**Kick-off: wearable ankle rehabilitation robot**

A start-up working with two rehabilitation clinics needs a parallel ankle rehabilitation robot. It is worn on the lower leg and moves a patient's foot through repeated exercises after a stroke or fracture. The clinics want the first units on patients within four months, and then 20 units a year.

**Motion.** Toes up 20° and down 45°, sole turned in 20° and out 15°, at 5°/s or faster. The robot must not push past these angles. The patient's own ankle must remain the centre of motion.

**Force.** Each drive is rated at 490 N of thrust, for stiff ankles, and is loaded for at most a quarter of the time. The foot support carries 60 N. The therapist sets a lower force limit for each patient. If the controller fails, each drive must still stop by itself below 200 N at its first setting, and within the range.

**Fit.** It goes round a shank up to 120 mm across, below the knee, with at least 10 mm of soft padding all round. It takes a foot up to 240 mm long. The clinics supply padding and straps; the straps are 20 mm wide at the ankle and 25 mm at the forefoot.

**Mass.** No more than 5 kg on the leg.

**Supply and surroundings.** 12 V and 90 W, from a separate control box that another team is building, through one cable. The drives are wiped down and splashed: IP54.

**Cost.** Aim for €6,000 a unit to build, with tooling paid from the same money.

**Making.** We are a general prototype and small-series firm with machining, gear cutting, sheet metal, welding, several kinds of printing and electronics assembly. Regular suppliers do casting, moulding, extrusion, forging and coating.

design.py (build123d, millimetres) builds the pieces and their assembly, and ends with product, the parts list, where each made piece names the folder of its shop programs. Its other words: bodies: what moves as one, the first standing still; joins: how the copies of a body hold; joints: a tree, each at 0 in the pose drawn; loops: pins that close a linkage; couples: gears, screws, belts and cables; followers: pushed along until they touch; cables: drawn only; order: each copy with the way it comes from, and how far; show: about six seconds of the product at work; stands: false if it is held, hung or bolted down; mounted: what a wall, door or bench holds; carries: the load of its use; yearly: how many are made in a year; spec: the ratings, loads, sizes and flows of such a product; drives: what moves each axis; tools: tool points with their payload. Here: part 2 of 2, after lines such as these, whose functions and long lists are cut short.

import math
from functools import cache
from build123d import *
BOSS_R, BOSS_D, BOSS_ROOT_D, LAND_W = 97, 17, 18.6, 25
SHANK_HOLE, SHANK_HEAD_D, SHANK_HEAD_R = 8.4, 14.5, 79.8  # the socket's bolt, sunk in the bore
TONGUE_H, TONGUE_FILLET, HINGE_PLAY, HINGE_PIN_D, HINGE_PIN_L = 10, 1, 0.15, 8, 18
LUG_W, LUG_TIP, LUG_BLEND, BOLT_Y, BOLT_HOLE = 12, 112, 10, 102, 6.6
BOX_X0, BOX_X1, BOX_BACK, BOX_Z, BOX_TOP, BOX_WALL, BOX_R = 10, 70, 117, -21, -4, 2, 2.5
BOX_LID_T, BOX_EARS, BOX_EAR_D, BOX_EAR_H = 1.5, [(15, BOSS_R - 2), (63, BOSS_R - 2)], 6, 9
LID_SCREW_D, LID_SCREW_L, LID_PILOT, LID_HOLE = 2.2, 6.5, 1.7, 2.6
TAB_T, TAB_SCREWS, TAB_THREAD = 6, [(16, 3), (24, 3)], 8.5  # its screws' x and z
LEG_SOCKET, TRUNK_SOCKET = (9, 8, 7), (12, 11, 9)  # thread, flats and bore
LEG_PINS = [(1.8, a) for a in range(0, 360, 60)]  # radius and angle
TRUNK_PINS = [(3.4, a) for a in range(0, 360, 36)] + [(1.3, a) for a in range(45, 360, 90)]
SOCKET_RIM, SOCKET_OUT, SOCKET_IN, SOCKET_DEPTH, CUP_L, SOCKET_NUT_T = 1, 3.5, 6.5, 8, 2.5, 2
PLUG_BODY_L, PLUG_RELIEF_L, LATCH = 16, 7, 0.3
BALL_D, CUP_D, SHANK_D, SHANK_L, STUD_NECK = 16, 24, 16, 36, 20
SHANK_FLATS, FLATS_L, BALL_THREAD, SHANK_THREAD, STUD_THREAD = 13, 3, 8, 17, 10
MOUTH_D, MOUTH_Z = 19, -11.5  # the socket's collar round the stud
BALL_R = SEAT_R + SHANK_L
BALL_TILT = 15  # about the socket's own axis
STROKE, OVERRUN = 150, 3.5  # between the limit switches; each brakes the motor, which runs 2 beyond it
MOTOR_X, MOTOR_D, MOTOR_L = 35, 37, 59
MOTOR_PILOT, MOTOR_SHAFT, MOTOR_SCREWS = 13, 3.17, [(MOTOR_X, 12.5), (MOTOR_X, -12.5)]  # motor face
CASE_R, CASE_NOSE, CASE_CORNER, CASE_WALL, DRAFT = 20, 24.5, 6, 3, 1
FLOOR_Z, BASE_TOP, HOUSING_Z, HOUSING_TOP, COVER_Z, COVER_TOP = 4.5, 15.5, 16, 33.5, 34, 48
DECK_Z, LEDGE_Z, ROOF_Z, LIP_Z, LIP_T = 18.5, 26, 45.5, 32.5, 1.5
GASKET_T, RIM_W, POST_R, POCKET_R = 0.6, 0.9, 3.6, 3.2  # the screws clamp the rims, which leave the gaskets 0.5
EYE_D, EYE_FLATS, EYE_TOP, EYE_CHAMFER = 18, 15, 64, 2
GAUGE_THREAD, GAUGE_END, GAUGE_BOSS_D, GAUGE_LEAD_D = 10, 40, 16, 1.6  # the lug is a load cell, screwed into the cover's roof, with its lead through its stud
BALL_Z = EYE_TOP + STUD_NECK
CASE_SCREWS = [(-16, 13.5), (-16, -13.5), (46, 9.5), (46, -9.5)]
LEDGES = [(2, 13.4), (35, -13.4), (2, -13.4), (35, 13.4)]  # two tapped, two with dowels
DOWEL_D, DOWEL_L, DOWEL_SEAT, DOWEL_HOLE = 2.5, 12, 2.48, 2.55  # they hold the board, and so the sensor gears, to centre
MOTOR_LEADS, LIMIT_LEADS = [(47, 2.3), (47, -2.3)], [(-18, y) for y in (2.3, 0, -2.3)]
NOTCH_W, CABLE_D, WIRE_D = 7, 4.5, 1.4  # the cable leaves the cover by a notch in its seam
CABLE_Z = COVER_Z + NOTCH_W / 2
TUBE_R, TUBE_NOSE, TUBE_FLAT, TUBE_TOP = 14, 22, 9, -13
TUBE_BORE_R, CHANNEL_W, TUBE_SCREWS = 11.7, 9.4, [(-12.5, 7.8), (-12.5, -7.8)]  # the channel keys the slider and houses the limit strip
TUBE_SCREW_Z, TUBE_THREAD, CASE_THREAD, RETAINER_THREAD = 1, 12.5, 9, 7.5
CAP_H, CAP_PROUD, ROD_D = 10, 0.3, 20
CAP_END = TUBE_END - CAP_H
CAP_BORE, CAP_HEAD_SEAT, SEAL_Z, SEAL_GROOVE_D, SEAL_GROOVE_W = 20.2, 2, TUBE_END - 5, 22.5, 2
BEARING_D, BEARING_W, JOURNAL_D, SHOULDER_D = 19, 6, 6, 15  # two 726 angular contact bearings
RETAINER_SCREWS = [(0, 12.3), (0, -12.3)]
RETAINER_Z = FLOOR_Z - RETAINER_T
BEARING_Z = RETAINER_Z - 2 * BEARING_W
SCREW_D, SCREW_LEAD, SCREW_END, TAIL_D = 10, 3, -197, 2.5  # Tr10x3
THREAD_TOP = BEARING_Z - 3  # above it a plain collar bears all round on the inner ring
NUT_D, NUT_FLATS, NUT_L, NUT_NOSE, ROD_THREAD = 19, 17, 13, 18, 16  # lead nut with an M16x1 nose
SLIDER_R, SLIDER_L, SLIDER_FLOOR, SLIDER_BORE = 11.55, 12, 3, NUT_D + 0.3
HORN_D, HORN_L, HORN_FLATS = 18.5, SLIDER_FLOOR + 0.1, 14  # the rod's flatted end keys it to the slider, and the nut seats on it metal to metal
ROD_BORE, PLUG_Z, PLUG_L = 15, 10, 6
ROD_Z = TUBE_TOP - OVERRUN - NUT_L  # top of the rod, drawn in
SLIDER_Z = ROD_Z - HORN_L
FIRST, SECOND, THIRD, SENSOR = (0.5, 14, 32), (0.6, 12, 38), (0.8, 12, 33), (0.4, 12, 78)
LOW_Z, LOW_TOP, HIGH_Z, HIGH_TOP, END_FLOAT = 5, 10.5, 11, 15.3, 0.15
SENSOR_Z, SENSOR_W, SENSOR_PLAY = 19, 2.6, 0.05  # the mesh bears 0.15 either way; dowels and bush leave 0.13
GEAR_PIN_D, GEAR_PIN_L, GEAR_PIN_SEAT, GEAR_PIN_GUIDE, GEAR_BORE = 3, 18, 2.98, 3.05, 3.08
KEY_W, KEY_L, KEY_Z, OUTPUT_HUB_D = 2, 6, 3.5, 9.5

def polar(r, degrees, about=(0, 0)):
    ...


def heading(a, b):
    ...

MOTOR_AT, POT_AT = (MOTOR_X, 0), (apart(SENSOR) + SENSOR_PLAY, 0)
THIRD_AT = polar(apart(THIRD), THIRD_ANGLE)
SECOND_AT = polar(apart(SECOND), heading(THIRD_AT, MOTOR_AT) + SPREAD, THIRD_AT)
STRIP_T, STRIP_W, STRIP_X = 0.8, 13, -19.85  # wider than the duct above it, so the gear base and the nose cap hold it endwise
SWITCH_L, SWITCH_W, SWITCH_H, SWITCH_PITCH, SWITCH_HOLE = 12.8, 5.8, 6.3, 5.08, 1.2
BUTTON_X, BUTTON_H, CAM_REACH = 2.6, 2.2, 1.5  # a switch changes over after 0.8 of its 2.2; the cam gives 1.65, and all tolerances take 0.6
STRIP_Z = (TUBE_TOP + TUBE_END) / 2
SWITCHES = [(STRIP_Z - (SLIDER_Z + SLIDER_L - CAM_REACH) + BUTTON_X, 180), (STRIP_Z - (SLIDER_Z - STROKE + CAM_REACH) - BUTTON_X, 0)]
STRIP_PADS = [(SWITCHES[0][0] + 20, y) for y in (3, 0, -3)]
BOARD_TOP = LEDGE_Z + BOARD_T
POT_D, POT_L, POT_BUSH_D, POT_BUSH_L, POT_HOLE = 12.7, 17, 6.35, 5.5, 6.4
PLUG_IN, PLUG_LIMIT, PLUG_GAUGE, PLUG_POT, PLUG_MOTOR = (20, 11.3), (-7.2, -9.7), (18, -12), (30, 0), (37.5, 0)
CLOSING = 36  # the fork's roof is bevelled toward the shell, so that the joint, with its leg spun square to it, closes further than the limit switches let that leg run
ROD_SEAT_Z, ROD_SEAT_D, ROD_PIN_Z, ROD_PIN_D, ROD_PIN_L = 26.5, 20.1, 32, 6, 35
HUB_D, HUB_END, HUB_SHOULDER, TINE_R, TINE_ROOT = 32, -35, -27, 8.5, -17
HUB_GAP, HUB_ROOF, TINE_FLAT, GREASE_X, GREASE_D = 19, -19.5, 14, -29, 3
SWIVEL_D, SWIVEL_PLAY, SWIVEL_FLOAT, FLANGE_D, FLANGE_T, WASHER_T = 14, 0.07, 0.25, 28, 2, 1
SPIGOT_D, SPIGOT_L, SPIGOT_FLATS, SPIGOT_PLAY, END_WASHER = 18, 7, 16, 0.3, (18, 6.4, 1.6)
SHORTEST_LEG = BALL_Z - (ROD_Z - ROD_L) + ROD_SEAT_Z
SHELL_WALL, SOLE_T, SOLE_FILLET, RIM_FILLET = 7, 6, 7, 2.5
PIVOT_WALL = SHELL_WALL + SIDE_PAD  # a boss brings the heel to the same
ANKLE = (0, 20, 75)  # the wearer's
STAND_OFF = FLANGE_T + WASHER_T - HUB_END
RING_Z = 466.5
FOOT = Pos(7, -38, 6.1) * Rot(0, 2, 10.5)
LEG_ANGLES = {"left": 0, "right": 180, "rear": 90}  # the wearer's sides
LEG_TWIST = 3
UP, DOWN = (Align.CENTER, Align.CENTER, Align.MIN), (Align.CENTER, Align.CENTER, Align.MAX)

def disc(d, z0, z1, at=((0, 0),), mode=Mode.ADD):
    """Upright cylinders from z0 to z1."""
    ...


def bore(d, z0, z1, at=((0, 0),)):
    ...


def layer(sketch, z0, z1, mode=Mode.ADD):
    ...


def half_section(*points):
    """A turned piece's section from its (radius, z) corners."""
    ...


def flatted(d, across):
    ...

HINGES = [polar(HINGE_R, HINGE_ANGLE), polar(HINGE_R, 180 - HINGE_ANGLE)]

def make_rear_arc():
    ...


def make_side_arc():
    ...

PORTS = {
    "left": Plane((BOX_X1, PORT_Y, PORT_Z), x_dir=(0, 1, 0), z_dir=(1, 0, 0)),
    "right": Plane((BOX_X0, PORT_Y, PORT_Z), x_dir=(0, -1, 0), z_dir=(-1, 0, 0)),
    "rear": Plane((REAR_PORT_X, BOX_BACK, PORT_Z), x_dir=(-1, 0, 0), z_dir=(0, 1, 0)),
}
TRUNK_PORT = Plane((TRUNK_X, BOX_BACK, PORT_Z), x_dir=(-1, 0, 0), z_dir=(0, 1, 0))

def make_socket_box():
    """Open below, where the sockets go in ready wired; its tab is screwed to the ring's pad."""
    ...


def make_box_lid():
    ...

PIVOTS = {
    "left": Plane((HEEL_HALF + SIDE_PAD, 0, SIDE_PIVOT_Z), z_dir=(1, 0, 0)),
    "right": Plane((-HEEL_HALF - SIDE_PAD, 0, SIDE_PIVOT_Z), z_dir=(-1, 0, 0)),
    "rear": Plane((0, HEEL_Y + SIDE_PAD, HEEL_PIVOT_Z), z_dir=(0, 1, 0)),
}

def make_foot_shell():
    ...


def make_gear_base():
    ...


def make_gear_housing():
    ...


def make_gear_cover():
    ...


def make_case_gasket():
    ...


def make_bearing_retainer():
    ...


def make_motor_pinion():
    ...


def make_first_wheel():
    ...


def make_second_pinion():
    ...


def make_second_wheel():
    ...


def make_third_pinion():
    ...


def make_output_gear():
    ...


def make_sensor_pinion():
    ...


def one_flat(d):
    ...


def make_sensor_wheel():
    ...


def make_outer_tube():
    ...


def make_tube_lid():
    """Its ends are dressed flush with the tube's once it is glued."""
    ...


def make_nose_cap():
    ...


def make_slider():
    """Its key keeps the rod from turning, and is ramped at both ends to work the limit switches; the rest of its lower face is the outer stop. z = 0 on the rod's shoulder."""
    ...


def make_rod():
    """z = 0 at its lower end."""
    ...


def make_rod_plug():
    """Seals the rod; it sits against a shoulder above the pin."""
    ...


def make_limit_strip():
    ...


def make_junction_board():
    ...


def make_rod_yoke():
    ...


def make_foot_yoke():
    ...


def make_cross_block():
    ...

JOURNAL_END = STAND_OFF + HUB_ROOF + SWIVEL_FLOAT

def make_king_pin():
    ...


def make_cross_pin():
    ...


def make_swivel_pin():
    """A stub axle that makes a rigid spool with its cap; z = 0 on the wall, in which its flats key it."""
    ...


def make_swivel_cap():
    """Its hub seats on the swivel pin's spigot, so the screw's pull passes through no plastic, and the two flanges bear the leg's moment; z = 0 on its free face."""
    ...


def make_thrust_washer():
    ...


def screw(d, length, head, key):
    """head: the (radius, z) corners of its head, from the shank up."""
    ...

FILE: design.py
def cap_screw(d, length):
    r, key = {3: (2.75, 2.5), 6: (5, 5)}[d]
    return screw(d, length, ((d / 2, 0), (r, 0), (r, 0.9 * d), (r - 0.1 * d, d)), key)


def button_screw(d, length):
    r, key = {3: (2.85, 2), 4: (3.8, 2.5), 6: (5.25, 4), 8: (7, 5)}[d]
    return screw(d, length, ((d / 2, 0), (r, 0), (r, 0.08 * d), (0.8 * r, 0.35 * d), (0.45 * r, 0.55 * d)), key)


def sunk_screw(d, length):
    return screw(d, length, ((d / 2, -0.62 * d), (1.12 * d, 0)), 2 * d / 3)


def tapping_screw(d, length):
    with BuildPart() as part:
        revolve(half_section((0, -length), (0.1 * d, -length), (d / 2, 0.8 * d - length), (d / 2, 0), (0.95 * d, 0), (0.95 * d, 0.45 * d), (0.63 * d, 0.8 * d), (0, 0.8 * d)))
        with Locations(*[Pos(0, 0, 0.8 * d) * Rot(0, 0, turn) for turn in (0, 90)]):
            Box(d, 0.2 * d, 0.5 * d, align=DOWN, mode=Mode.SUBTRACT)
    return part.part


def nut(d, across, height):
    with BuildSketch() as outline:
        RegularPolygon(across / 2, 6, major_radius=False)
        Circle(d / 2, mode=Mode.SUBTRACT)
    with BuildPart() as part:
        layer(outline.sketch, 0, height)
    return part.part


def sleeve(d, hole, z0, z1):
    with BuildPart() as part:
        disc(d, z0, z1)
        bore(hole, z0, z1)
    return part.part


def dowel(d, length):
    with BuildPart() as part:
        disc(d, 0, length)
        chamfer(part.edges().filter_by(GeomType.CIRCLE), 0.3)
    return part.part


def grooved_pin(d, length):
    """Its ridges swell the half next to the driven end, z = length."""
    r = d / 2
    with BuildPart() as part:
        revolve(half_section((0, 0), (r - 0.4, 0), (r, 1), (r, length / 2), (r + 0.04, length - 0.4), (r - 0.3, length), (0, length)))
    return part.part


def make_ball_socket():
    """Its shank points to -x; its mouth is rolled shut under the ball."""
    with BuildPart() as socket:
        Sphere(CUP_D / 2)
        disc(MOUTH_D, MOUTH_Z, 0)
        with Locations(Pos(-SHANK_L, 0, 0) * Rot(0, 90, 0)):
            Cylinder(SHANK_D / 2, SHANK_L - 4, align=UP)
            Cylinder(BALL_THREAD / 2, SHANK_THREAD, align=UP, mode=Mode.SUBTRACT)
        chamfer(socket.faces().sort_by(Axis.X)[0].outer_wire().edges(), 0.3)
        with Locations(*[(-SHANK_L, side * (SHANK_FLATS / 2 + 2), 0) for side in (1, -1)]):
            Box(2 * FLATS_L, 4, SHANK_D, mode=Mode.SUBTRACT)
        Sphere(BALL_D / 2 + 0.03, mode=Mode.SUBTRACT)
        revolve(half_section((0, -4), (6.2, -4), (8.5, MOUTH_Z), (8.5, -CUP_D), (0, -CUP_D)), mode=Mode.SUBTRACT)
    return socket.part


def make_ball_stud():
    r, end = BALL_THREAD / 2, -STUD_NECK - STUD_THREAD
    with BuildPart() as stud:
        Sphere(BALL_D / 2)
        revolve(half_section((0, -5), (4.3, -5), (4.3, -14), (8, -16.5), (8, -STUD_NECK), (r, -STUD_NECK), (r, end + 1), (r - 1, end), (0, end)))
        with Locations((0, 8.5, -STUD_NECK), (0, -8.5, -STUD_NECK)):
            Box(16, 4, 8, align=UP, mode=Mode.SUBTRACT)
    return stud.part


def make_motor():
    """A closed can with its brushes at the shaft end, as motors for actuators are built: its leads leave by the mounting face."""
    r, local = MOTOR_D / 2, lambda spots: [(x - MOTOR_X, y) for x, y in spots]
    with BuildPart() as motor:
        revolve(half_section((0, 3), (MOTOR_PILOT / 2 - 0.02, 3), (MOTOR_PILOT / 2 - 0.02, 0), (r, 0), (r, 1 - MOTOR_L), (r - 1, -MOTOR_L), (5, -MOTOR_L), (5, -MOTOR_L - 2.5), (0, -MOTOR_L - 2.5)))
        bore(25, 5 - MOTOR_L, -7)
        bore(MOTOR_SHAFT + 0.05, -MOTOR_L, 3)
        bore(3, -5, 0, local(MOTOR_SCREWS))
        disc(1.2, 0, 3, local(MOTOR_LEADS))
    return motor.part


def make_motor_rotor():
    with BuildPart() as rotor:
        disc(MOTOR_SHAFT, 0.5 - MOTOR_L, HIGH_Z)
        disc(24, 7 - MOTOR_L, -20)
        disc(9, -20, -7.2)
    return rotor.part


def make_lead_nut():
    """z = 0 at its shoulder."""
    with BuildPart() as part:
        disc(NUT_D, 0, SLIDER_L - HORN_L)
        layer(flatted(NUT_D, NUT_FLATS), SLIDER_L - HORN_L, NUT_L)
        disc(ROD_THREAD, -NUT_NOSE, 0)
        chamfer(part.edges().group_by(Axis.Z)[0], 0.7)
        bore(SCREW_D, -NUT_NOSE, NUT_L)
    return part.part


TAIL_Z, SCREW_TOP = DECK_Z - 0.3, SENSOR_Z + SENSOR_W + 0.4


def make_lead_screw():
    with BuildPart() as part:
        disc(SCREW_D, SCREW_END, BEARING_Z)
        chamfer(part.edges().group_by(Axis.Z)[0], 1.5)
        disc(JOURNAL_D, BEARING_Z, LOW_TOP - 0.5)
        disc(5, LOW_TOP - 0.5, TAIL_Z)
        disc(TAIL_D + 0.02, TAIL_Z, SCREW_TOP)
        with Locations((JOURNAL_D / 2 - 0.2, 0, KEY_Z)):
            Box(KEY_W, KEY_W, KEY_L, align=UP, mode=Mode.SUBTRACT)
    return part.part


def make_gear_nut():
    with BuildPart() as part:
        add(nut(5, 8, 4.7))
        revolve(half_section((2.5, 4.7), (3.75, 4.7), (3.75, 5.6), (3.2, 6.2), (2.5, 6.2)))
    return part.part


def make_key():
    with BuildPart() as key:
        with Locations((JOURNAL_D / 2 - 0.2, 0, KEY_Z)):
            Box(KEY_W, KEY_W, KEY_L, align=UP)
    return key.part


def make_potentiometer():
    """z = 0 where it bears on the board."""
    with BuildPart() as pot:
        disc(POT_D, 0, POT_L)
        disc(POT_BUSH_D, -POT_BUSH_L, 0)
        bore(MOTOR_SHAFT + 0.05, -POT_BUSH_L, 8)
        with Locations(*[(POT_D / 2, y, POT_L - 3) for y in (-2, 0, 2)]):
            Box(3, 0.8, 1.2)
    return pot.part


def make_potentiometer_shaft():
    with BuildPart() as shaft:
        disc(MOTOR_SHAFT, SENSOR_Z + SENSOR_W - BOARD_TOP, 7.9)
        layer(one_flat(MOTOR_SHAFT), SENSOR_Z - BOARD_TOP, SENSOR_Z + SENSOR_W - BOARD_TOP)
    return shaft.part


def make_limit_switch():
    with BuildPart() as switch:
        Box(SWITCH_L, SWITCH_W, SWITCH_H, align=UP)
        disc(0.9, -STRIP_T - 0.6, 0, [(k * SWITCH_PITCH, 0) for k in (-1, 0, 1)])
        with Locations((BUTTON_X, 0, SWITCH_H)):
            Box(1.7, 3, 4.4, align=DOWN, mode=Mode.SUBTRACT)
    return switch.part


def make_switch_button():
    with BuildPart() as button:
        with Locations((BUTTON_X, 0, SWITCH_H + BUTTON_H)):
            Box(1.6, 2.9, 4.2, align=DOWN)
        fillet(button.edges().filter_by(Axis.Y).group_by(Axis.Z)[-1], 0.75)
    return button.part


def make_rod_seal():
    with BuildPart() as seal:
        Torus(ROD_D / 2 + 0.75, 0.75)
    return seal.part


def make_grommet():
    """Moulded on the cable; its two flanges take a pull, and it slides out of the lifted cover's notch."""
    wall = CASE_WALL + LIP_T
    with BuildPart() as grommet:
        with Locations((wall / 2 - CASE_NOSE, 0, COVER_Z)):
            Box(wall, NOTCH_W, NOTCH_W, align=UP)
            with GridLocations(wall + 1.2, 0, 2, 1):
                Box(1.2, NOTCH_W + 2, NOTCH_W + 1, align=UP)
        with Locations(Pos(-CASE_NOSE, 0, CABLE_Z) * Rot(0, 90, 0)):
            Cylinder(CABLE_D / 2, 4 * wall, mode=Mode.SUBTRACT)
    return grommet.part


def make_force_gauge():
    """A sealed in-line load cell; the ball stud is screwed into its top."""
    r = EYE_D / 2
    with BuildPart() as gauge:
        layer(flatted(EYE_D, EYE_FLATS), COVER_TOP, EYE_TOP)
        revolve(half_section((r - EYE_CHAMFER, EYE_TOP), (r + 1, EYE_TOP), (r + 1, EYE_TOP - EYE_CHAMFER - 1)), mode=Mode.SUBTRACT)
        disc(GAUGE_THREAD, GAUGE_END, COVER_TOP)
        chamfer(gauge.edges().group_by(Axis.Z)[0], 0.7)
        bore(BALL_THREAD, EYE_TOP - STUD_THREAD - 1, EYE_TOP)
        bore(GAUGE_LEAD_D + 0.4, GAUGE_END, COVER_TOP)
    return gauge.part


SOCKET_FLOOR, CUP_Z = SOCKET_OUT - SOCKET_DEPTH, -BOX_WALL - SOCKET_IN - CUP_L


def panel_socket(d, flats, hole, pins):
    """Fitted from behind, with a groove for the plug's latches; z = 0 on the wall's outer face."""
    with BuildPart() as socket:
        layer(flatted(d, flats), -BOX_WALL, SOCKET_OUT)
        disc(d + 2 * SOCKET_RIM, -BOX_WALL - 2, -BOX_WALL)
        disc(d, CUP_Z + CUP_L, -BOX_WALL - 2)
        disc(0.9, CUP_Z, CUP_Z + CUP_L, [polar(*pin) for pin in pins])
        bore(hole, SOCKET_FLOOR, SOCKET_OUT)
        bore(hole + 2 * LATCH + 0.1, SOCKET_FLOOR, SOCKET_FLOOR + 1.6)
        disc(0.7, SOCKET_FLOOR, SOCKET_FLOOR + 3, [polar(*pin) for pin in pins])
        with Locations((hole / 2, 0, SOCKET_OUT)):
            Box(1, 1.6, 2, align=DOWN, mode=Mode.SUBTRACT)
    return socket.part


def make_leg_plug():
    """In its socket's frame: four latches round the insert, a key, the release sleeve and the bend relief."""
    d, _, hole = LEG_SOCKET
    r, tip, end = hole / 2 - 0.02, SOCKET_FLOOR + 0.1, SOCKET_OUT + PLUG_BODY_L
    with BuildPart() as plug:
        revolve(half_section((r - 0.3, tip), (r, tip), (r + LATCH, tip + 1), (r + LATCH, tip + 1.45), (r, tip + 1.45), (r, SOCKET_OUT), (r - 0.3, SOCKET_OUT)))
        with Locations(*[Pos(0, 0, tip) * Rot(0, 0, turn) for turn in (45, 135)]):
            Box(d, 2, SOCKET_DEPTH - 1, align=UP, mode=Mode.SUBTRACT)
        disc(hole - 1.5, tip, SOCKET_OUT)
        bore(0.8, tip, tip + 3.5, [polar(*pin) for pin in LEG_PINS])
        with Locations((r + 0.1, 0, SOCKET_OUT)):
            Box(0.6, 1.4, 1.8, align=DOWN)
        revolve(half_section((0, SOCKET_OUT), (d / 2, SOCKET_OUT), (d / 2, end - 1), (d / 2 - 1, end), (CABLE_D / 2 + 0.6, end + PLUG_RELIEF_L), (0, end + PLUG_RELIEF_L)))
        bore(CABLE_D, end, end + PLUG_RELIEF_L)
    return plug.part


def socket_nut(d):
    with BuildPart() as part:
        layer(flatted(d + 3.5, d + 2), 0, SOCKET_NUT_T)
        bore(d, 0, SOCKET_NUT_T)
    return part.part


# ================================================================ Where each leg stands
class Leg:
    """One leg's frames, from its ball on the ring and its pivot on the shell."""

    def __init__(self, name, number, foot=FOOT):
        self.name, self.number = name, number
        self.boss = Pos(0, 0, RING_Z) * Rot(0, 0, LEG_ANGLES[name])
        self.ball = (self.boss * Pos(BALL_R, 0, 0)).position
        self.seat = foot * PIVOTS[name].location
        self.cap = self.seat * Pos(0, 0, -PIVOT_WALL)
        pivot = Plane(self.seat)
        self.pivot, self.out = pivot.origin, pivot.z_dir
        self.centre = self.pivot + self.out * STAND_OFF
        self.length = (self.ball - self.centre).length
        self.travel = self.length - SHORTEST_LEG
        self.up = (self.ball - self.centre).normalized()
        self.closed = -math.degrees(math.asin(self.up.dot(self.out)))
        self.across = self.up.cross(Vector(*polar(1, LEG_ANGLES[name] + LEG_TWIST))).normalized()
        self.side = self.across.cross(self.up)
        self.king = self.out.cross(self.across).normalized()
        self.yoke = Plane(self.centre, x_dir=self.side, z_dir=self.up).location
        self.case = self.yoke * Pos(0, 0, self.length - BALL_Z)
        self.cross = Plane(self.centre, x_dir=self.across.cross(self.king), z_dir=self.king).location
        self.hub = Plane(self.centre, x_dir=self.out, z_dir=self.king).location
        self.strip = self.case * Plane((STRIP_X, 0, STRIP_Z), x_dir=(0, 0, -1), z_dir=(1, 0, 0)).location

    def at(self, x, y, z):
        return (self.case * Pos(x, y, z)).position

    def one(self, piece, k=0, each=1):
        return f"{piece}-{self.number * each + k + 1}"

    def all(self, piece, each):
        return [self.one(piece, k, each) for k in range(each)]

    def part(self, what):
        return f"{self.name} {what}"


LEGS = [Leg(name, k) for k, name in enumerate(LEG_ANGLES)]
REAR = LEGS[2]
RING = Pos(0, 0, RING_Z)


def driving(at, toward):
    """A pinion with a tooth toward its wheel."""
    return Pos(*at) * Rot(0, 0, heading(at, toward))


def driven(at, toward, stage):
    """A wheel with a gap toward its pinion."""
    return Pos(*at) * Rot(0, 0, heading(at, toward) + 180 / stage[2])


def in_cases(part, *places):
    return [leg.case * place * part for leg in LEGS for place in places or [Pos()]]


def spots(points, z, flip=False):
    return [Pos(x, y, z) * Rot(180 * flip, 0, 0) for x, y in points]


if __name__ == "__main__":
    side_arc, hinge_pin = make_side_arc(), dowel(HINGE_PIN_D, HINGE_PIN_L)
    ball_socket, switch, button, lead_nut, slider = make_ball_socket(), make_limit_switch(), make_switch_button(), make_lead_nut(), make_slider()
    rod, plug = make_rod(), make_rod_plug()
    strip, rod_yoke, foot_yoke, block, king_pin, cross_pin = make_limit_strip(), make_rod_yoke(), make_foot_yoke(), make_cross_block(), make_king_pin(), make_cross_pin()
    swivel_pin, swivel_cap, washer, rod_pin = make_swivel_pin(), make_swivel_cap(), make_thrust_washer(), grooved_pin(ROD_PIN_D, ROD_PIN_L)
    leg_socket, leg_nut, leg_plug, ports = panel_socket(*LEG_SOCKET, LEG_PINS), socket_nut(LEG_SOCKET[0]), make_leg_plug(), [RING * port.location for port in PORTS.values()]
    end_washer = sleeve(*END_WASHER[:2], 0, END_WASHER[2])
    on_screw, outward = driven((0, 0), THIRD_AT, THIRD), Rot(0, 90, 0)
    bearing_seats = [Pos(0, 0, BEARING_Z + k * BEARING_W) for k in (0, 1)]
    switch_seats = [leg.strip * Pos(x, 0, STRIP_T) * Rot(0, 0, turn) for leg in LEGS for x, turn in SWITCHES]
    assembly = Compound(children=[
        RING * make_rear_arc(),  # Rear arc-1
        *[RING * Rot(0, turn, 0) * side_arc for turn in (0, 180)],  # Side arc
        *[RING * Pos(x, y, -HINGE_PIN_L / 2) * hinge_pin for x, y in HINGES],  # Hinge pin
        RING * Pos(LUG_W + 1.6, -BOLT_Y, 0) * outward * cap_screw(6, 40),  # Ring bolt-1
        *[RING * Pos(x, -BOLT_Y, 0) * outward * sleeve(12, 6.4, 0, 1.6) for x in (LUG_W, -LUG_W - 1.6)],  # Ring washer
        RING * Pos(-LUG_W - 1.6, -BOLT_Y, 0) * Rot(0, -90, 0) * nut(6, 10, 5.2),  # Ring nut-1
        RING * make_socket_box(),  # Socket box-1
        RING * make_box_lid(),  # Box lid-1
        *[RING * place * tapping_screw(LID_SCREW_D, LID_SCREW_L) for place in spots(BOX_EARS, BOX_Z - BOX_LID_T, flip=True)],  # Lid screw
        RING * TRUNK_PORT.location * panel_socket(*TRUNK_SOCKET, TRUNK_PINS),  # Trunk socket-1
        RING * TRUNK_PORT.location * socket_nut(TRUNK_SOCKET[0]),  # Trunk nut-1
        *[port * leg_socket for port in ports],  # Leg socket
        *[port * leg_nut for port in ports],  # Socket nut
        *[port * leg_plug for port in ports],  # Leg plug
        *[RING * Pos(x, BOSS_R + TAB_T, z) * Rot(-90, 0, 0) * button_screw(3, 12) for x, z in TAB_SCREWS],  # Socket screw
        *[leg.boss * Pos(SHANK_HEAD_R, 0, 0) * Rot(0, -90, 0) * button_screw(BALL_THREAD, 30) for leg in LEGS],  # Shank bolt
        *[leg.boss * Pos(BALL_R, 0, 0) * ball_socket for leg in LEGS],  # Ball socket
        *in_cases(make_ball_stud(), Pos(0, 0, BALL_Z)),  # Ball stud
        *in_cases(make_gear_base()),  # Gear base
        *in_cases(make_gear_housing()),  # Gear housing
        *in_cases(make_gear_cover()),  # Gear cover
        *in_cases(make_case_gasket(), *[Pos(0, 0, (a + b - GASKET_T) / 2) for a, b in ((BASE_TOP, HOUSING_Z), (HOUSING_TOP, COVER_Z))]),  # Case gasket
        *in_cases(sunk_screw(3, 40), *spots(CASE_SCREWS, COVER_TOP - 0.04)),  # Case screw
        *in_cases(make_grommet()),  # Grommet
        *in_cases(make_force_gauge()),  # Force gauge
        *in_cases(make_motor(), Pos(*MOTOR_AT)),  # Motor
        *in_cases(make_motor_rotor(), Pos(*MOTOR_AT)),  # Motor rotor
        *in_cases(sunk_screw(3, 8), *spots(MOTOR_SCREWS + RETAINER_SCREWS, FLOOR_Z - 0.04)),  # Floor screw
        *in_cases(dowel(GEAR_PIN_D, GEAR_PIN_L), *spots([SECOND_AT, THIRD_AT], 0.3)),  # Gear pin
        *in_cases(make_motor_pinion(), driving(MOTOR_AT, SECOND_AT)),  # Motor pinion
        *in_cases(make_first_wheel(), driven(SECOND_AT, MOTOR_AT, FIRST)),  # First wheel
        *in_cases(make_second_pinion(), driving(SECOND_AT, THIRD_AT)),  # Second pinion
        *in_cases(make_second_wheel(), driven(THIRD_AT, SECOND_AT, SECOND)),  # Second wheel
        *in_cases(make_third_pinion(), driving(THIRD_AT, (0, 0))),  # Third pinion
        *in_cases(make_output_gear(), on_screw),  # Output gear
        *in_cases(make_lead_screw(), on_screw),  # Lead screw
        *in_cases(make_key(), on_screw),  # Key
        *in_cases(make_gear_nut(), Pos(0, 0, LOW_TOP)),  # Gear nut
        *in_cases(sleeve(BEARING_D, 10.3, 0, BEARING_W), *bearing_seats),  # Bearing outer ring
        *in_cases(sleeve(10.2, JOURNAL_D, 0, BEARING_W), *bearing_seats),  # Bearing inner ring
        *in_cases(make_bearing_retainer(), Pos(0, 0, RETAINER_Z)),  # Bearing retainer
        *in_cases(make_sensor_pinion(), driving((0, 0), POT_AT)),  # Sensor pinion
        *in_cases(make_sensor_wheel(), driven(POT_AT, (0, 0), SENSOR)),  # Sensor wheel
        *in_cases(make_potentiometer(), Pos(*POT_AT, BOARD_TOP)),  # Potentiometer
        *in_cases(make_potentiometer_shaft(), Pos(0, 0, BOARD_TOP) * driven(POT_AT, (0, 0), SENSOR)),  # Potentiometer shaft
        *in_cases(nut(POT_BUSH_D, 8, 2), Pos(*POT_AT, LEDGE_Z - 2)),  # Panel nut
        *in_cases(make_junction_board(), Pos(0, 0, LEDGE_Z)),  # Junction board
        *in_cases(button_screw(3, 8), *spots(LEDGES[:2], BOARD_TOP)),  # Board screw
        *in_cases(dowel(DOWEL_D, DOWEL_L), *spots(LEDGES[2:], HOUSING_Z)),  # Board dowel
        *in_cases(make_outer_tube()),  # Outer tube
        *in_cases(make_tube_lid(), Plane((-TUBE_NOSE, 0, STRIP_Z), x_dir=(0, 0, -1), z_dir=(1, 0, 0)).location),  # Tube lid
        *in_cases(cap_screw(3, 25), *spots(TUBE_SCREWS, TUBE_SCREW_Z)),  # Tube screw
        *[leg.strip * strip for leg in LEGS],  # Limit strip
        *[seat * switch for seat in switch_seats],  # Limit switch
        *[seat * button for seat in switch_seats],  # Switch button
        *in_cases(make_nose_cap()),  # Nose cap
        *in_cases(make_rod_seal(), Pos(0, 0, SEAL_Z)),  # Rod seal
        *in_cases(button_screw(3, 16), *spots(TUBE_SCREWS, CAP_END + CAP_HEAD_SEAT, flip=True)),  # Cap screw
        *[leg.case * Pos(0, 0, ROD_Z - leg.travel) * lead_nut for leg in LEGS],  # Lead nut
        *[leg.case * Pos(0, 0, SLIDER_Z - leg.travel) * slider for leg in LEGS],  # Slider
        *[leg.yoke * Pos(0, 0, ROD_SEAT_Z) * rod for leg in LEGS],  # Rod
        *[leg.yoke * Pos(0, 0, ROD_SEAT_Z + PLUG_Z) * plug for leg in LEGS],  # Rod plug
        *[leg.yoke * Pos(0, -ROD_PIN_L / 2, ROD_PIN_Z) * Rot(-90, 0, 0) * rod_pin for leg in LEGS],  # Rod pin
        *[leg.yoke * rod_yoke for leg in LEGS],  # Rod yoke
        *[leg.cross * Rot(90, 0, 0) * cross_pin for leg in LEGS],  # Cross pin
        *[leg.cross * block for leg in LEGS],  # Cross block
        *[leg.hub * foot_yoke for leg in LEGS],  # Foot yoke
        *[leg.hub * Pos(0, 0, -TINE_FLAT) * king_pin for leg in LEGS],  # King pin
        *[leg.hub * Pos(0, 0, TINE_FLAT) * button_screw(4, 8) for leg in LEGS],  # King screw
        *[leg.seat * swivel_pin for leg in LEGS],  # Swivel pin
        *[leg.seat * Pos(0, 0, FLANGE_T) * washer for leg in LEGS],  # Thrust washer
        *[leg.seat * Pos(0, 0, JOURNAL_END) * end_washer for leg in LEGS],  # End washer
        *[leg.seat * Pos(0, 0, JOURNAL_END + END_WASHER[2]) * button_screw(6, 10) for leg in LEGS],  # End screw
        *[leg.cap * swivel_cap for leg in LEGS],  # Swivel cap
        *[leg.cap * Pos(0, 0, 0.03) * Rot(180, 0, 0) * sunk_screw(6, 16) for leg in LEGS],  # Swivel screw
        FOOT * make_foot_shell(),  # Foot shell-1
    ])


# ================================================================ Product
ALU, RING_ALU, IVORY = "aluminium 6061-T6", "aluminium 7075-T6", "#ddd4c5 plastic"
LILAC, GREY, SAND = "#a0a4bf", "#b1b5b3 anodised", "#dbd0c0 anodised"
BALL_JOINT = "angle ball joint M8, ball 16, shank with flats, socket rolled shut and not separable, 3 kN along the stud"
MOTOR = "brushed DC actuator motor, closed 37 mm can, brushes and flying leads at the shaft end, 12 V, 6300 rpm and 32 mN m at 2.5 A"
BEARING = "angular contact ball bearing 726 A, 6x19x6, greased, of a pair set back to back, 2 kN static thrust"
POT = "ten-turn potentiometer 10 k, 12.7 mm, flatted shaft"  # fitted five turns from an end at half stroke: it uses 8 turns, and has 18 mm of rod to spare each way
SWITCH = "long-stroke subminiature limit switch, changeover, 3 A 12 V DC"
LOAD_CELL = "in-line tension and compression load cell 1 kN, 1.5 mV/V, 1 k, zero within 3%, side-load compensated, IP67, M8 socket and M10x1 stud, axial lead 100 mm with GH plug"
# Screw, nut and gears run in PTFE grease (friction 0.1): 490 N asks 455 N mm of the screw and 28 of the motor's 32
FORCE, PEAK_FORCE, SPEED = 490, 610, 15  # N at 2.5 A and at the drivers' 3 A limit; mm/s


def made(name, material, finish):
    return {name: {"folder": name.lower().replace(" ", "_"), "material": material, "finish": finish}}


def thread(male, d, pitch, z0, z1, at=(0, 0)):
    return {"male": male, "d": d, "pitch": pitch, "from": [*at, z0], "to": [*at, z1]}


def listed(vector):
    return [round(v, 4) for v in vector]


def leg_bodies(leg):
    one, every = leg.one, leg.all
    return {
        leg.part("case"): [*map(one, ("Gear base", "Gear housing", "Gear cover", "Ball stud", "Grommet", "Force gauge", "Motor", "Bearing retainer", "Potentiometer", "Panel nut",
                                      "Junction board", "Outer tube", "Tube lid", "Limit strip", "Nose cap", "Rod seal")), *every("Case screw", 4), *every("Floor screw", 4),
                           *[c for piece in ("Case gasket", "Gear pin", "Bearing outer ring", "Board screw", "Board dowel", "Tube screw", "Cap screw", "Limit switch") for c in every(piece, 2)]],
        leg.part("rod"): [*map(one, ("Rod", "Lead nut", "Slider", "Rod plug", "Rod pin", "Rod yoke"))],
        leg.part("screw"): [*map(one, ("Lead screw", "Key", "Output gear", "Gear nut", "Sensor pinion")), *every("Bearing inner ring", 2)],
        leg.part("second cluster"): [one("Third pinion"), one("Second wheel")],
        leg.part("first cluster"): [one("Second pinion"), one("First wheel")],
        leg.part("rotor"): [one("Motor rotor"), one("Motor pinion")],
        leg.part("sensor"): [one("Potentiometer shaft"), one("Sensor wheel")],
        leg.part("upper button"): [one("Switch button", 0, 2)],
        leg.part("lower button"): [one("Switch button", 1, 2)],
        leg.part("cross"): [one("Cross block"), one("Cross pin")],
        leg.part("hub"): [*map(one, ("Foot yoke", "King pin", "King screw"))],
    }


def leg_joins(leg):
    one = leg.one
    return [
        *[[pin, one("Gear base"), "press"] for pin in leg.all("Gear pin", 2)],
        *[[one(a), one(b), "press"] for a, b in (("Motor pinion", "Motor rotor"), ("First wheel", "Second pinion"), ("Second wheel", "Third pinion"), ("Sensor pinion", "Lead screw"),
                                                 ("Sensor wheel", "Potentiometer shaft"), ("Rod pin", "Rod yoke"), ("Cross pin", "Cross block"))],
        *[[pin, one("Gear housing"), "press"] for pin in leg.all("Board dowel", 2)],
        *[[switch, one("Limit strip"), "solder"] for switch in leg.all("Limit switch", 2)],
        [one("Rod plug"), one("Rod"), "glue"],
        [one("Tube lid"), one("Outer tube"), "glue"],
        *[[one(piece), "Foot shell-1", "glue"] for piece in ("Swivel pin", "Swivel cap")],
        [one("Leg plug"), one("Leg socket"), "snap"],
    ]


def joint(leg, name, kind, on, moves, at, axis, **more):
    on, moves = [body if body in ("ring", "foot") else leg.part(body) for body in (on, moves)]
    return {"name": leg.part(name), "type": kind, "on": on, "moves": moves, "at": listed(at), "axis": listed(axis), **more}

def leg_joints(leg):
    shafts = {"screw": (0, 0), "second cluster": THIRD_AT, "first cluster": SECOND_AT, "rotor": MOTOR_AT, "sensor": POT_AT}
    slant = {way: math.degrees(math.atan2(off, leg.up.Z)) for way, off in (("tilt", leg.up.X), ("lean", leg.up.Y))}
    swing = {way: [round(end - angle, 1) for end in (-BALL_TILT, BALL_TILT)] for way, angle in slant.items()}
    return [
        # The stud spins freely in its socket; its turn is given as far as the king pin and the cable let the leg go
        joint(leg, "ball", "ball", "ring", "case", leg.ball, leg.up, range={**swing, "turn": [-25, 25]}),
        joint(leg, "slide", "slide", "case", "rod", leg.centre, -leg.up, range=[round(-leg.travel, 1), round(STROKE - leg.travel, 1)]),
        joint(leg, "cross pin", "hinge", "rod", "cross", leg.centre, leg.across, range=[-60, round(CLOSING - leg.closed, 1)]),
        joint(leg, "king pin", "hinge", "cross", "hub", leg.centre, leg.king, range=[-18, 7]),
        *[joint(leg, name, "hinge", "case", name, leg.at(*at, 0), leg.up) for name, at in shafts.items()],
        *[joint(leg, name, "slide", "case", name, (leg.strip * Pos(x, 0, SWITCH_H)).position, leg.side, range=[0.1 - BUTTON_H, 0]) for name, (x, _) in zip(("upper button", "lower button"), SWITCHES)],
    ]


def leg_couples(leg):
    def couple(follows, drive, ratio, a, b):
        return {"follows": leg.part(follows), "drive": leg.part(drive), "ratio": ratio, "between": [leg.one(a), leg.one(b)]}

    return [
        couple("screw", "slide", 360 / SCREW_LEAD, "Lead screw", "Lead nut"),
        couple("second cluster", "screw", -THIRD[2] / THIRD[1], "Third pinion", "Output gear"),
        couple("first cluster", "second cluster", -SECOND[2] / SECOND[1], "Second pinion", "Second wheel"),
        couple("rotor", "first cluster", -FIRST[2] / FIRST[1], "Motor pinion", "First wheel"),
        couple("sensor", "screw", -SENSOR[1] / SENSOR[2], "Sensor wheel", "Sensor pinion"),
    ]


def put(copies, way=None, travel=40, **more):
    step = {"put": [copies] if isinstance(copies, str) else copies, **more}
    return {**step, "from": listed(way), "travel": travel} if way is not None else step


def group(name, *steps):
    return {"group": name, "steps": list(steps)}


def leg_order(leg):
    one, every, part, up, down = leg.one, leg.all, leg.part, leg.up, -leg.up
    key_side = Plane(leg.case * driven((0, 0), THIRD_AT, THIRD)).x_dir
    return [
        group(part("motor"), put([one("Motor"), one("Motor rotor")]), put(one("Motor pinion"), up)),
        group(part("first gears"), put(one("Second pinion")), put(one("First wheel"), down)),
        group(part("second gears"), put(one("Third pinion")), put(one("Second wheel"), up)),
        group(part("ram"), put(one("Rod")), put(one("Slider"), up), put(one("Lead nut"), up), put(one("Rod plug"), down)),
        group(part("strip"), put(one("Limit strip")), *[put([one("Limit switch", k, 2), one("Switch button", k, 2)], leg.side) for k in (0, 1)]),
        group(part("tube"), put(one("Outer tube")), put(one("Tube lid"), -leg.side), put("@" + part("strip"), up, 200)),
        group(part("cap"), put(one("Nose cap")), put(one("Rod seal"), down)),
        group(part("board"), put(one("Junction board")), put([one("Potentiometer"), one("Potentiometer shaft")], up), put(one("Panel nut"), down), put(one("Sensor wheel"), down)),
        group(part("deck"), put(one("Gear housing")), put(every("Board dowel", 2), up)),
        group(part("lid"), put(one("Gear cover")), put(one("Force gauge"), up), put([one("Ball socket"), one("Ball stud")], up)),
        group(part("joint"), put(one("Swivel pin")), *[put(one(piece), leg.out) for piece in ("Thrust washer", "Foot yoke", "End washer", "End screw", "Cross block")],
              put(one("Rod yoke"), up, 60), put(one("Cross pin"), -leg.across), put(one("King pin"), -leg.king), put(one("King screw"), leg.king)),
        group(part("leg"),
              put(one("Gear base")), put(every("Gear pin", 2), up),
              *[put([one("Bearing outer ring", k, 2), one("Bearing inner ring", k, 2)], up) for k in (0, 1)],
              put(one("Bearing retainer"), up), put("@" + part("motor"), down), put(every("Floor screw", 4), up),
              put(one("Lead screw"), down, 50), put(one("Key"), path=[listed(key_side * 2), listed(up * 30)]),
              put("@" + part("tube"), down, 200), put(every("Tube screw", 2), up, 50),
              put(one("Output gear"), up), put(one("Gear nut"), up), put("@" + part("first gears"), up), put("@" + part("second gears"), up),
              put("@" + part("ram"), down, 120, aside={one("Switch button", 1, 2): listed(leg.side * -1.8)}),
              put("@" + part("cap"), down, 170), put(every("Cap screw", 2), down),
              put(one("Case gasket", 0, 2), up), put("@" + part("deck"), up), put(one("Sensor pinion"), up), put("@" + part("board"), up), put(every("Board screw", 2), up),
              put(one("Case gasket", 1, 2), up), put(one("Grommet"), up), put("@" + part("lid"), up), put(every("Case screw", 4), up, 50)),
    ]


def foot_order(leg):
    return [put("@" + leg.part("joint"), leg.out), put(leg.one("Swivel cap"), -leg.out, 30), put(leg.one("Swivel screw"), -leg.out, 30)]


def box_order():
    """The wired sockets are raised into the open box and pushed out through its walls."""
    fittings = [*[(leg.one("Leg socket"), leg.one("Socket nut"), PORTS[leg.name].z_dir) for leg in LEGS], ("Trunk socket-1", "Trunk nut-1", TRUNK_PORT.z_dir)]
    return group("box", put("Socket box-1"),
                 *[step for socket, ring, out in fittings for step in (put(socket, path=[listed(out * -(BOX_WALL + SOCKET_OUT + 0.3)), [0, 0, -30]]), put(ring, out))],
                 put("Box lid-1", (0, 0, -1)), put(["Lid screw-1", "Lid screw-2"], (0, 0, -1)))


def ring_order():
    """Its three slots come down over the ball sockets' flats; the legs are plugged in last."""
    return [
        group("ring", put("Rear arc-1"), put("Side arc-1", (0.5, -0.87, 0)), put("Side arc-2", (-0.5, -0.87, 0)), put(["Hinge pin-1", "Hinge pin-2"], (0, 0, 1)),
              put("Ring washer-1", (1, 0, 0)), put("Ring bolt-1", (1, 0, 0), 50), put("Ring washer-2", (-1, 0, 0)), put("Ring nut-1", (-1, 0, 0))),
        put("@ring", (0, 0, 1)),
        *[put(leg.one("Shank bolt"), (*polar(-1, LEG_ANGLES[leg.name]), 0)) for leg in LEGS],
        box_order(), put("@box", (1, 0, 0), 50), put(["Socket screw-1", "Socket screw-2"], (0, 1, 0)),
        *[put(leg.one("Leg plug"), PORTS[leg.name].z_dir, 15) for leg in LEGS],
    ]


def leg_cables(leg):
    rise, fall = (0, 0, 1), (0, 0, -1)

    def on_case(point, way):
        return [leg.part("case"), listed(leg.at(*point)), listed((leg.at(*way) - leg.at(0, 0, 0)).normalized())]

    def on_ring(point, way):
        return ["ring", listed(Vector(*point) + (0, 0, RING_Z)), listed(Vector(*way).normalized())]

    def lead(d, colour, *points):
        return {"d": d, "finish": f"{colour} plastic", "through": [on_case(*p) for p in points]}

    def over(start, plug):
        """Up past the board's edge, and down into its plug."""
        reach = math.dist(start, plug)
        top = ((start[0] + plug[0]) / 2, (start[1] + plug[1]) / 2, BOARD_TOP + 7 + reach / 2)
        return [((*start, BOARD_TOP + 7), rise), (top, (plug[0] - start[0], plug[1] - start[1], 0)), ((*plug, BOARD_TOP + 7), fall), ((*plug, BOARD_TOP), fall)]

    wires = [lead(WIRE_D, colour, ((*motor, 3), rise), *over(motor, (PLUG_MOTOR[0], side * 1.25))) for side, colour, motor in zip((1, -1), ("red", "black"), MOTOR_LEADS)]

    # From the strip's pads over its diodes, beside the upper switch and up the duct
    face, beside = STRIP_X + STRIP_T, (CHANNEL_W + SWITCH_W) / 4
    for k, (colour, pad, lane, limit) in enumerate(zip(("orange", "yellow", "brown"), STRIP_PADS, ((3.2, beside), (4.8, beside), (3.2, -beside)), LIMIT_LEADS)):
        z, lane = STRIP_Z - pad[0], (face + lane[0], lane[1])
        wires.append(lead(WIRE_D, colour, ((face, pad[1], z), (1, 0, 0)), ((lane[0], pad[1], z + 4.7), rise), *[((*lane, level), rise) for level in (z + 12, STRIP_Z - SWITCHES[0][0] + SWITCH_L / 2)],
                          *[((*limit, level), rise) for level in (TUBE_TOP + 1, DECK_Z + 1)], *over((limit[0] + 2, -3.4 - 1.6 * k), (PLUG_LIMIT[0], PLUG_LIMIT[1] + 2.5 * (1 - k)))))
    lug_x, lug_z = POT_AT[0] + POT_D / 2 + 1.5, BOARD_TOP + POT_L - 3
    for y, colour in ((-2, "white"), (0, "blue"), (2, "green")):
        wires.append(lead(1, colour, ((lug_x, y, lug_z), (1, 0, 0)), ((PLUG_POT[0], y, lug_z - PLUG_POT[0] + lug_x), fall), ((PLUG_POT[0], y, BOARD_TOP), fall)))

    # The load cell's lead lies in a loop under the roof, so the cover lifts 70 mm, or lies beside the case, while it is plugged in
    high = ROOF_Z - 1.5
    wires.append(lead(GAUGE_LEAD_D, "black", ((0, 0, COVER_TOP), fall), ((0, 0, GAUGE_END), fall), ((3.5, -3.7, GAUGE_END - 5), (1, -1, 0)), ((14, -8.3, GAUGE_END), (1, 0, 0.7)), ((24, -7, high), (1, 0.7, 0)),
                      ((33, 0, high), (1, 0, 0)), ((39, -6, high), (0, -1, 0)), ((33, -12, high - 1), (-1, 0, -0.2)), ((PLUG_GAUGE[0] + 6, PLUG_GAUGE[1], high - 3), (-1, 0, -0.2)),
                      ((*PLUG_GAUGE, BOARD_TOP + 6), fall), ((*PLUG_GAUGE, BOARD_TOP), fall)))

    # The cable's cores run side by side past the cell's boss; they are plugged in, and the grommet laid on the rim, before the cover comes
    jacket_end = CASE_WALL + LIP_T + 2 - CASE_NOSE
    for k, (d, colour) in enumerate(((WIRE_D, "black"), (1, "white"), (1, "yellow"), (1, "blue"), (1, "green"), (WIRE_D, "red"))):
        pin, (y, z) = (PLUG_IN[0] + 2.5 * (2.5 - k), PLUG_IN[1]), polar(1.3, 120 + 60 * k, (0, CABLE_Z))
        wires.append(lead(d, colour, ((jacket_end, y, z), (1, 0, 0)), ((0, PLUG_IN[1] + y, z + 2.5), (1, 0.1, 0.2)), ((pin[0] - 5, pin[1] + y / 2, high - 0.3 * k), (1, 0, 0)),
                          ((*pin, BOARD_TOP + 10), fall), ((*pin, BOARD_TOP), fall)))

    # From the cover's notch in a slack bow past the ball joint, and behind the ring to the leg's own plug
    port = PORTS[leg.name]
    inside = [on_case((x, 0, CABLE_Z), (-1, 0, 0)) for x in (jacket_end, -CASE_NOSE - 2)]
    bow = {
        "left": [((82, 51, -54), (0.8, 1, -0.2)), ((100, 64, -55), (1, 0.4, 0.1)), ((124, 88, -33), (-0.1, 0.9, 1))],
        "right": [((-82, 62, -33), (-0.5, 1, 0.1)), ((-77, 100, -24), (0.9, 1, 0.4)), ((-36, 109, -14), (1, -0.4, 0.1))],
        "rear": [((16, 84, -37), (1, 0, 0.5)), ((46, 104, -29), (0.8, 1, 0)), ((80, 144, -30), (0, 1, 0)), ((65, 160, -21), (-1, 0, 0.5))],
    }[leg.name]
    plug = [(port.from_local_coords((0, 0, SOCKET_OUT + PLUG_BODY_L + z)), -port.z_dir) for z in (PLUG_RELIEF_L, 0)]
    wires.append({"d": CABLE_D, "finish": "#b1b5b3 plastic", "through": inside + [on_ring(*point) for point in bow + plug]})

    # In the socket box, from this leg's solder cups to the trunk's
    n = leg.number
    for k, (pin, pole, colour) in enumerate(zip(LEG_PINS, (2 * n + 1, 2 * n + 2, 7, 8, 9 + n, 12 + n), ("red", "black", "green", "white", "yellow", "blue"))):
        a, b = port.from_local_coords((*polar(*pin), CUP_Z)), TRUNK_PORT.from_local_coords((*polar(*TRUNK_PINS[pole - 1]), CUP_Z))
        toward = math.copysign(1, b.X - a.X)
        low = (b.X - 4.5 * toward, BOSS_R + BOX_WALL + 1 + 0.7 * n, (a.Z + b.Z) / 2)
        wires.append({"d": WIRE_D if k < 2 else 1, "finish": f"{colour} plastic", "through": [on_ring(a, -port.z_dir), on_ring(low, (toward, 0, 0)), on_ring(b, TRUNK_PORT.z_dir)]})
    return wires


def about_ankle(pitch, roll):
    """The strokes that turn the foot about the wearer's ankle, toes down and about its length."""
    foot = FOOT * Pos(ANKLE) * Rot(pitch, roll, 0) * Pos(ANKLE).inverse()
    return {"move": {leg.part("slide"): round(Leg(leg.name, leg.number, foot).length - leg.length, 1) for leg in LEGS}, "seconds": 0.6, "steady": True}


product = {
    "name": "Parallel ankle rehabilitation robot",
    "yearly": 20,
    "pieces": {
        **made("Rear arc", RING_ALU, f"{LILAC} anodised"), **made("Side arc", RING_ALU, f"{LILAC} anodised"),
        **made("Foot shell", "PA12", f"{LILAC} plastic"),
        **made("Socket box", "PA12", f"{LILAC} plastic"), **made("Box lid", "PA12", f"{LILAC} plastic"),
        **made("Gear base", ALU, GREY), **made("Gear housing", ALU, GREY), **made("Gear cover", ALU, GREY),
        **made("Case gasket", "rubber NBR", "black rubber"), **made("Bearing retainer", "stainless steel 304", "stainless steel"),
        **made("Motor pinion", "steel C45", "steel"), **made("First wheel", "brass C360", "brass"),
        **made("Second pinion", "phosphor bronze", "bronze"), **made("Second wheel", "steel C45", "steel"),
        **made("Third pinion", "phosphor bronze", "bronze"), **made("Output gear", "steel C45", "steel"),
        **made("Sensor pinion", "brass C360", "brass"), **made("Sensor wheel", "acetal (POM)", "white plastic"),
        **made("Outer tube", ALU, GREY), **made("Tube lid", "aluminium 5052-H32", GREY), **made("Nose cap", "acetal (POM)", "black plastic"),
        **made("Slider", "acetal (POM)", "white plastic"), **made("Rod", ALU, "#bfc3e2 anodised"), **made("Rod plug", ALU, "aluminium"),
        **made("Limit strip", "FR4", "green plastic"), **made("Junction board", "FR4", "green plastic"),
        **made("Rod yoke", ALU, SAND), **made("Foot yoke", ALU, SAND), **made("Cross block", "acetal (POM)", IVORY),
        **made("King pin", "stainless steel 303", "stainless steel"), **made("Cross pin", "stainless steel 303", "stainless steel"),
        **made("Swivel pin", "stainless steel 303", "stainless steel"), **made("Thrust washer", "acetal (POM)", IVORY), **made("Swivel cap", ALU, f"{LILAC} anodised"),
        "Ball socket": {"bought": BALL_JOINT, "material": "steel", "finish": "#999d9b paint", "grams": 64,
                        "threads": [{"male": False, "d": BALL_THREAD, "pitch": 1.25, "from": [-SHANK_L, 0, 0], "to": [SHANK_THREAD - SHANK_L, 0, 0]}]},
        "Ball stud": {"bought": BALL_JOINT, "material": "steel", "finish": "blackened steel", "grams": 35, "threads": [thread(True, BALL_THREAD, 1.25, -STUD_NECK, -STUD_NECK - STUD_THREAD)]},
        "Motor": {"bought": MOTOR, "material": "steel", "finish": "#b8bcba paint", "grams": 145, "threads": [thread(False, 3, 0.5, 0, -5, (0, y)) for _, y in MOTOR_SCREWS]},
        "Motor rotor": {"bought": MOTOR, "material": "steel", "finish": "copper", "grams": 80},
        "Lead screw": {"bought": "lead screw Tr10x3 x 219, whirled up to a plain collar, with machined end, greased", "material": "steel", "finish": "steel", "grams": 93,
                       "threads": [thread(True, SCREW_D, SCREW_LEAD, THREAD_TOP, SCREW_END), thread(True, 5, 0.8, LOW_TOP - 0.5, TAIL_Z)]},
        "Lead nut": {"bought": "bronze lead nut Tr10x3 with spanner flats and an M16x1 mounting nose, greased", "material": "bronze", "finish": "bronze", "grams": 42,
                     "threads": [thread(False, SCREW_D, SCREW_LEAD, NUT_L, -NUT_NOSE), thread(True, ROD_THREAD, 1, 0, -NUT_NOSE)]},
        "Key": {"bought": "parallel key DIN 6885 B 2x2x6", "material": "steel", "finish": "steel", "grams": 0.2},
        "Potentiometer": {"bought": POT, "material": "plastic", "finish": "blue plastic", "grams": 6, "threads": [thread(True, POT_BUSH_D, 0.794, 0, -POT_BUSH_L)]},
        "Potentiometer shaft": {"bought": POT, "material": "steel", "finish": "steel", "grams": 1},
        "Panel nut": {"bought": "panel nut 1/4-32", "material": "brass", "finish": "brass", "grams": 0.4, "threads": [thread(False, POT_BUSH_D, 0.794, 0, 2)]},
        "Limit switch": {"bought": SWITCH, "material": "plastic", "finish": "black plastic", "grams": 0.5},
        "Switch button": {"bought": SWITCH, "material": "plastic", "finish": "red plastic", "grams": 0.02},
        "Grommet": {"bought": "slide-in strain relief 7 x 7, moulded on a 4.5 mm cable", "material": "rubber", "finish": "grey rubber", "grams": 0.4},
        **{name: {"bought": f"keyed push-pull panel socket M{d}x{pitch}, {len(pins)} poles, 4 A, solder cups", "material": "brass", "finish": "chrome", "grams": grams, "threads": [thread(True, d, pitch, -BOX_WALL, SOCKET_OUT)]}
           for name, d, pitch, pins, grams in (("Leg socket", LEG_SOCKET[0], 0.5, LEG_PINS, 3), ("Trunk socket", TRUNK_SOCKET[0], 1, TRUNK_PINS, 6))},
        **{name: {"bought": f"panel nut M{d}x{pitch}", "material": "brass", "finish": "chrome", "grams": grams, "threads": [thread(False, d, pitch, 0, SOCKET_NUT_T)]}
           for name, d, pitch, grams in (("Socket nut", LEG_SOCKET[0], 0.5, 0.9), ("Trunk nut", TRUNK_SOCKET[0], 1, 1.2))},
        "Leg plug": {"bought": "keyed push-pull cable plug 9 mm, 6 poles, 4 A, with collet and bend relief", "material": "brass", "finish": "grey plastic", "grams": 6},
        "Force gauge": {"bought": LOAD_CELL, "material": "stainless steel", "finish": "#999d9b paint", "grams": 22,
                        "threads": [thread(True, GAUGE_THREAD, 1, COVER_TOP, GAUGE_END), thread(False, BALL_THREAD, 1.25, EYE_TOP, EYE_TOP - STUD_THREAD - 1)]},
        "End washer": {"bought": "large brass washer ISO 7093, 6.4 x 18 x 1.6", "material": "brass", "finish": "brass", "grams": 3},
        "Rod pin": {"bought": f"half-length grooved pin ISO 8745 {ROD_PIN_D}x{ROD_PIN_L}", "material": "steel", "finish": "steel", "grams": 7.7},
        **{name: {"bought": BEARING, "material": "steel", "finish": "steel", "grams": grams} for name, grams in (("Bearing outer ring", 5.5), ("Bearing inner ring", 2.5))},
        **{name: {"bought": standard, **({"finish": "zinc steel"} if standard.startswith(("ISO10642", "ISO7380", "ISO4762")) else {})} for name, standard in {
            "Ring bolt": "ISO4762 M6x40", "Ring washer": "ISO7089 M6", "Ring nut": "ISO4032 M6", "Shank bolt": "ISO7380 M8x30", "Socket screw": "ISO7380 M3x12", "Board dowel": "ISO2338 2.5x12",
            "Hinge pin": f"ISO2338 {HINGE_PIN_D}x{HINGE_PIN_L}", "Lid screw": f"TAPPING {LID_SCREW_D}x{LID_SCREW_L}",
            "Case screw": "ISO10642 M3x40", "Floor screw": "ISO10642 M3x8", "Gear pin": "ISO2338 3x18", "Gear nut": "ISO7040 M5", "Board screw": "ISO7380 M3x8", "Tube screw": "ISO4762 M3x25",
            "Rod seal": "ORING 20x1.5", "Cap screw": "ISO7380 M3x16", "King screw": "ISO7380 M4x8", "End screw": "ISO7380 M6x10", "Swivel screw": "ISO10642 M6x16"}.items()},
    },
    # With its bolt out the ring opens on its two hinges, to be put on; here it stays bolted, as one body
    "bodies": {"ring": ["Rear arc-1"], **{name: copies for leg in LEGS for name, copies in leg_bodies(leg).items()},
               "foot": ["Foot shell-1", *[leg.one(piece) for leg in LEGS for piece in ("Swivel pin", "Thrust washer", "End washer", "End screw", "Swivel cap", "Swivel screw")]]},
    # The lead nuts and all machine screws and studs but the ring bolt take thread-locker, which also seals the load cells' studs;
    # the motor's face and both ends of the tube take liquid sealant. Neither is listed
    "joins": [["Hinge pin-1", "Rear arc-1", "press"], ["Hinge pin-2", "Rear arc-1", "press"], *[j for leg in LEGS for j in leg_joins(leg)]],
    # The wearer's ankle holds the three freedoms that the legs leave; it is left out
    "joints": [*[j for leg in LEGS for j in leg_joints(leg)], joint(REAR, "swivel", "hinge", "hub", "foot", REAR.centre + REAR.out * (HUB_END + HUB_ROOF) / 2, REAR.out)],
    # Each side swivel is one hinge, given as the two ends of its journal in the foot yoke
    "loops": [{"between": [leg.part("hub"), "foot"], "at": listed(leg.centre + leg.out * x), "axis": listed(leg.out)} for leg in LEGS[:2] for x in (HUB_END, HUB_ROOF)],
    "couples": [c for leg in LEGS for c in leg_couples(leg)],
    "followers": [{"joint": leg.part(name), "between": [leg.one("Switch button", k, 2), leg.one("Slider")], "toward": 1} for leg in LEGS for k, name in enumerate(("upper button", "lower button"))],
    "drives": [{"joint": leg.part("slide"), "by": [leg.one("Motor"), leg.one("Motor rotor")], "rated": FORCE, "peak": PEAK_FORCE, "speed": SPEED, "brake": False} for leg in LEGS],
    "tools": [{"on": "Foot shell-1", "at": listed((FOOT * Pos(0, -40, SOLE_T)).position), "payload_kg": 6}],
    "order": [
        *[step for leg in LEGS for step in leg_order(leg)],
        put("Foot shell-1"),
        *[step for leg in LEGS for step in foot_order(leg)],
        *[step for leg in LEGS for step in (put("@" + leg.part("leg"), leg.up), put(leg.one("Rod pin"), leg.across))],
        *ring_order(),
    ],
    # The control box (12 V adapter, joystick, microcontroller, drivers, stop button) stands apart; its trunk plugs into the socket on the ring.
    # 12 V rail: adapter, 10 A fuse, latching stop button that cuts all drives, three H-bridges limited to 3 A each and 7.2 A together, at 25% duty.
    # 5 V rail: the box's regulator, 0.3 A for the three potentiometers, load cells, amplifiers and pairs of guard relays.
    # Each leg has its own six-core cable, from J1 of its junction board to a plug in the socket box, whose wires join the three to the trunk:
    #   motor: bridge 1, 2 or 3 on poles 1-2 (left), 3-4 (right) or 5-6 (rear), AWG 22, by J3 and the red and black leads; plus on J1.6 runs the rod out;
    #   both guard relays and, by J2, both limit switches: in series with that motor; each opens one way only, and brakes it through 2.7 ohms (2.7 A, 2 mm);
    #   potentiometer: 5 V on pole 7, 0 V on pole 8, wiper to analogue input 1, 2 or 3 on pole 9, 10 or 11, by J4;
    #   force gauge: the same 5 V, by J5, through the board's amplifier to analogue input 4, 5 or 6 on pole 12, 13 or 14; trimmed to 2.5 V at no load, 3 mV a newton.
    # The box stops all bridges when a leg's measured force passes the therapist's limit (100 N unless raised: 11 N m of pitch, 21 of roll),
    # when the foot reaches the set angles (20 up, 45 down, 20 in, 15 out at most), or when a signal leaves 0.3 to 4.7 V,
    # as it does on a broken wiper, on any broken lead of a load cell and, by 1 M from each of the box's six inputs to 0 V, on a broken core.
    # Each junction board guards its leg without the box: comparators drop a relay beyond 150 N either way, or outside the strokes of those angles
    # (left 76 to 148 mm, right 63 to 138, rear 1 to 119), with 0.13 s of the leg's speed added to its stroke. Its trimmers open up to the whole stroke and 590 N.
    # The box slows each leg into the ends of these strokes, so that its guard does not trip early in normal use.
    # A finger between nose cap and rod yoke does not load the cell, so over the last 25 mm inward the box holds that bridge to 0.8 A (110 N) and 5 mm/s.
    # The release button runs each leg to zero force.
    # There are no holding brakes: the friction of screw, gears and motor holds a leg. Without power, opening the foot straps frees the ankle.
    "cables": [cable for leg in LEGS for cable in leg_cables(leg)],
    "show": [about_ankle(*angles) for angles in ((22, 0), (45, 0), (12, 0), (-20, 0), (0, 0), (0, 20), (0, 0), (0, -15), (0, -7), (0, 0))],
    "stands": False,
    # The ring closes on a foam cuff in the wearer's size, and hook-and-loop straps of 20 and 25 mm hold the foot; they go with the wearer and are left out
    "mounted": ["Rear arc-1"],  # nothing is bolted down: all three arcs bear on the wearer's padded shank
    "carries": [{"on": ["Foot shell-1"], "newtons": 60}],
    "spec": {
        "grams": 4600,
        "volts": 12, "watts": 90,
        "ip": 54,  # of the actuators only
        "loads": [{"joint": leg.part("slide"), "newtons": FORCE} for leg in LEGS],
    },
}
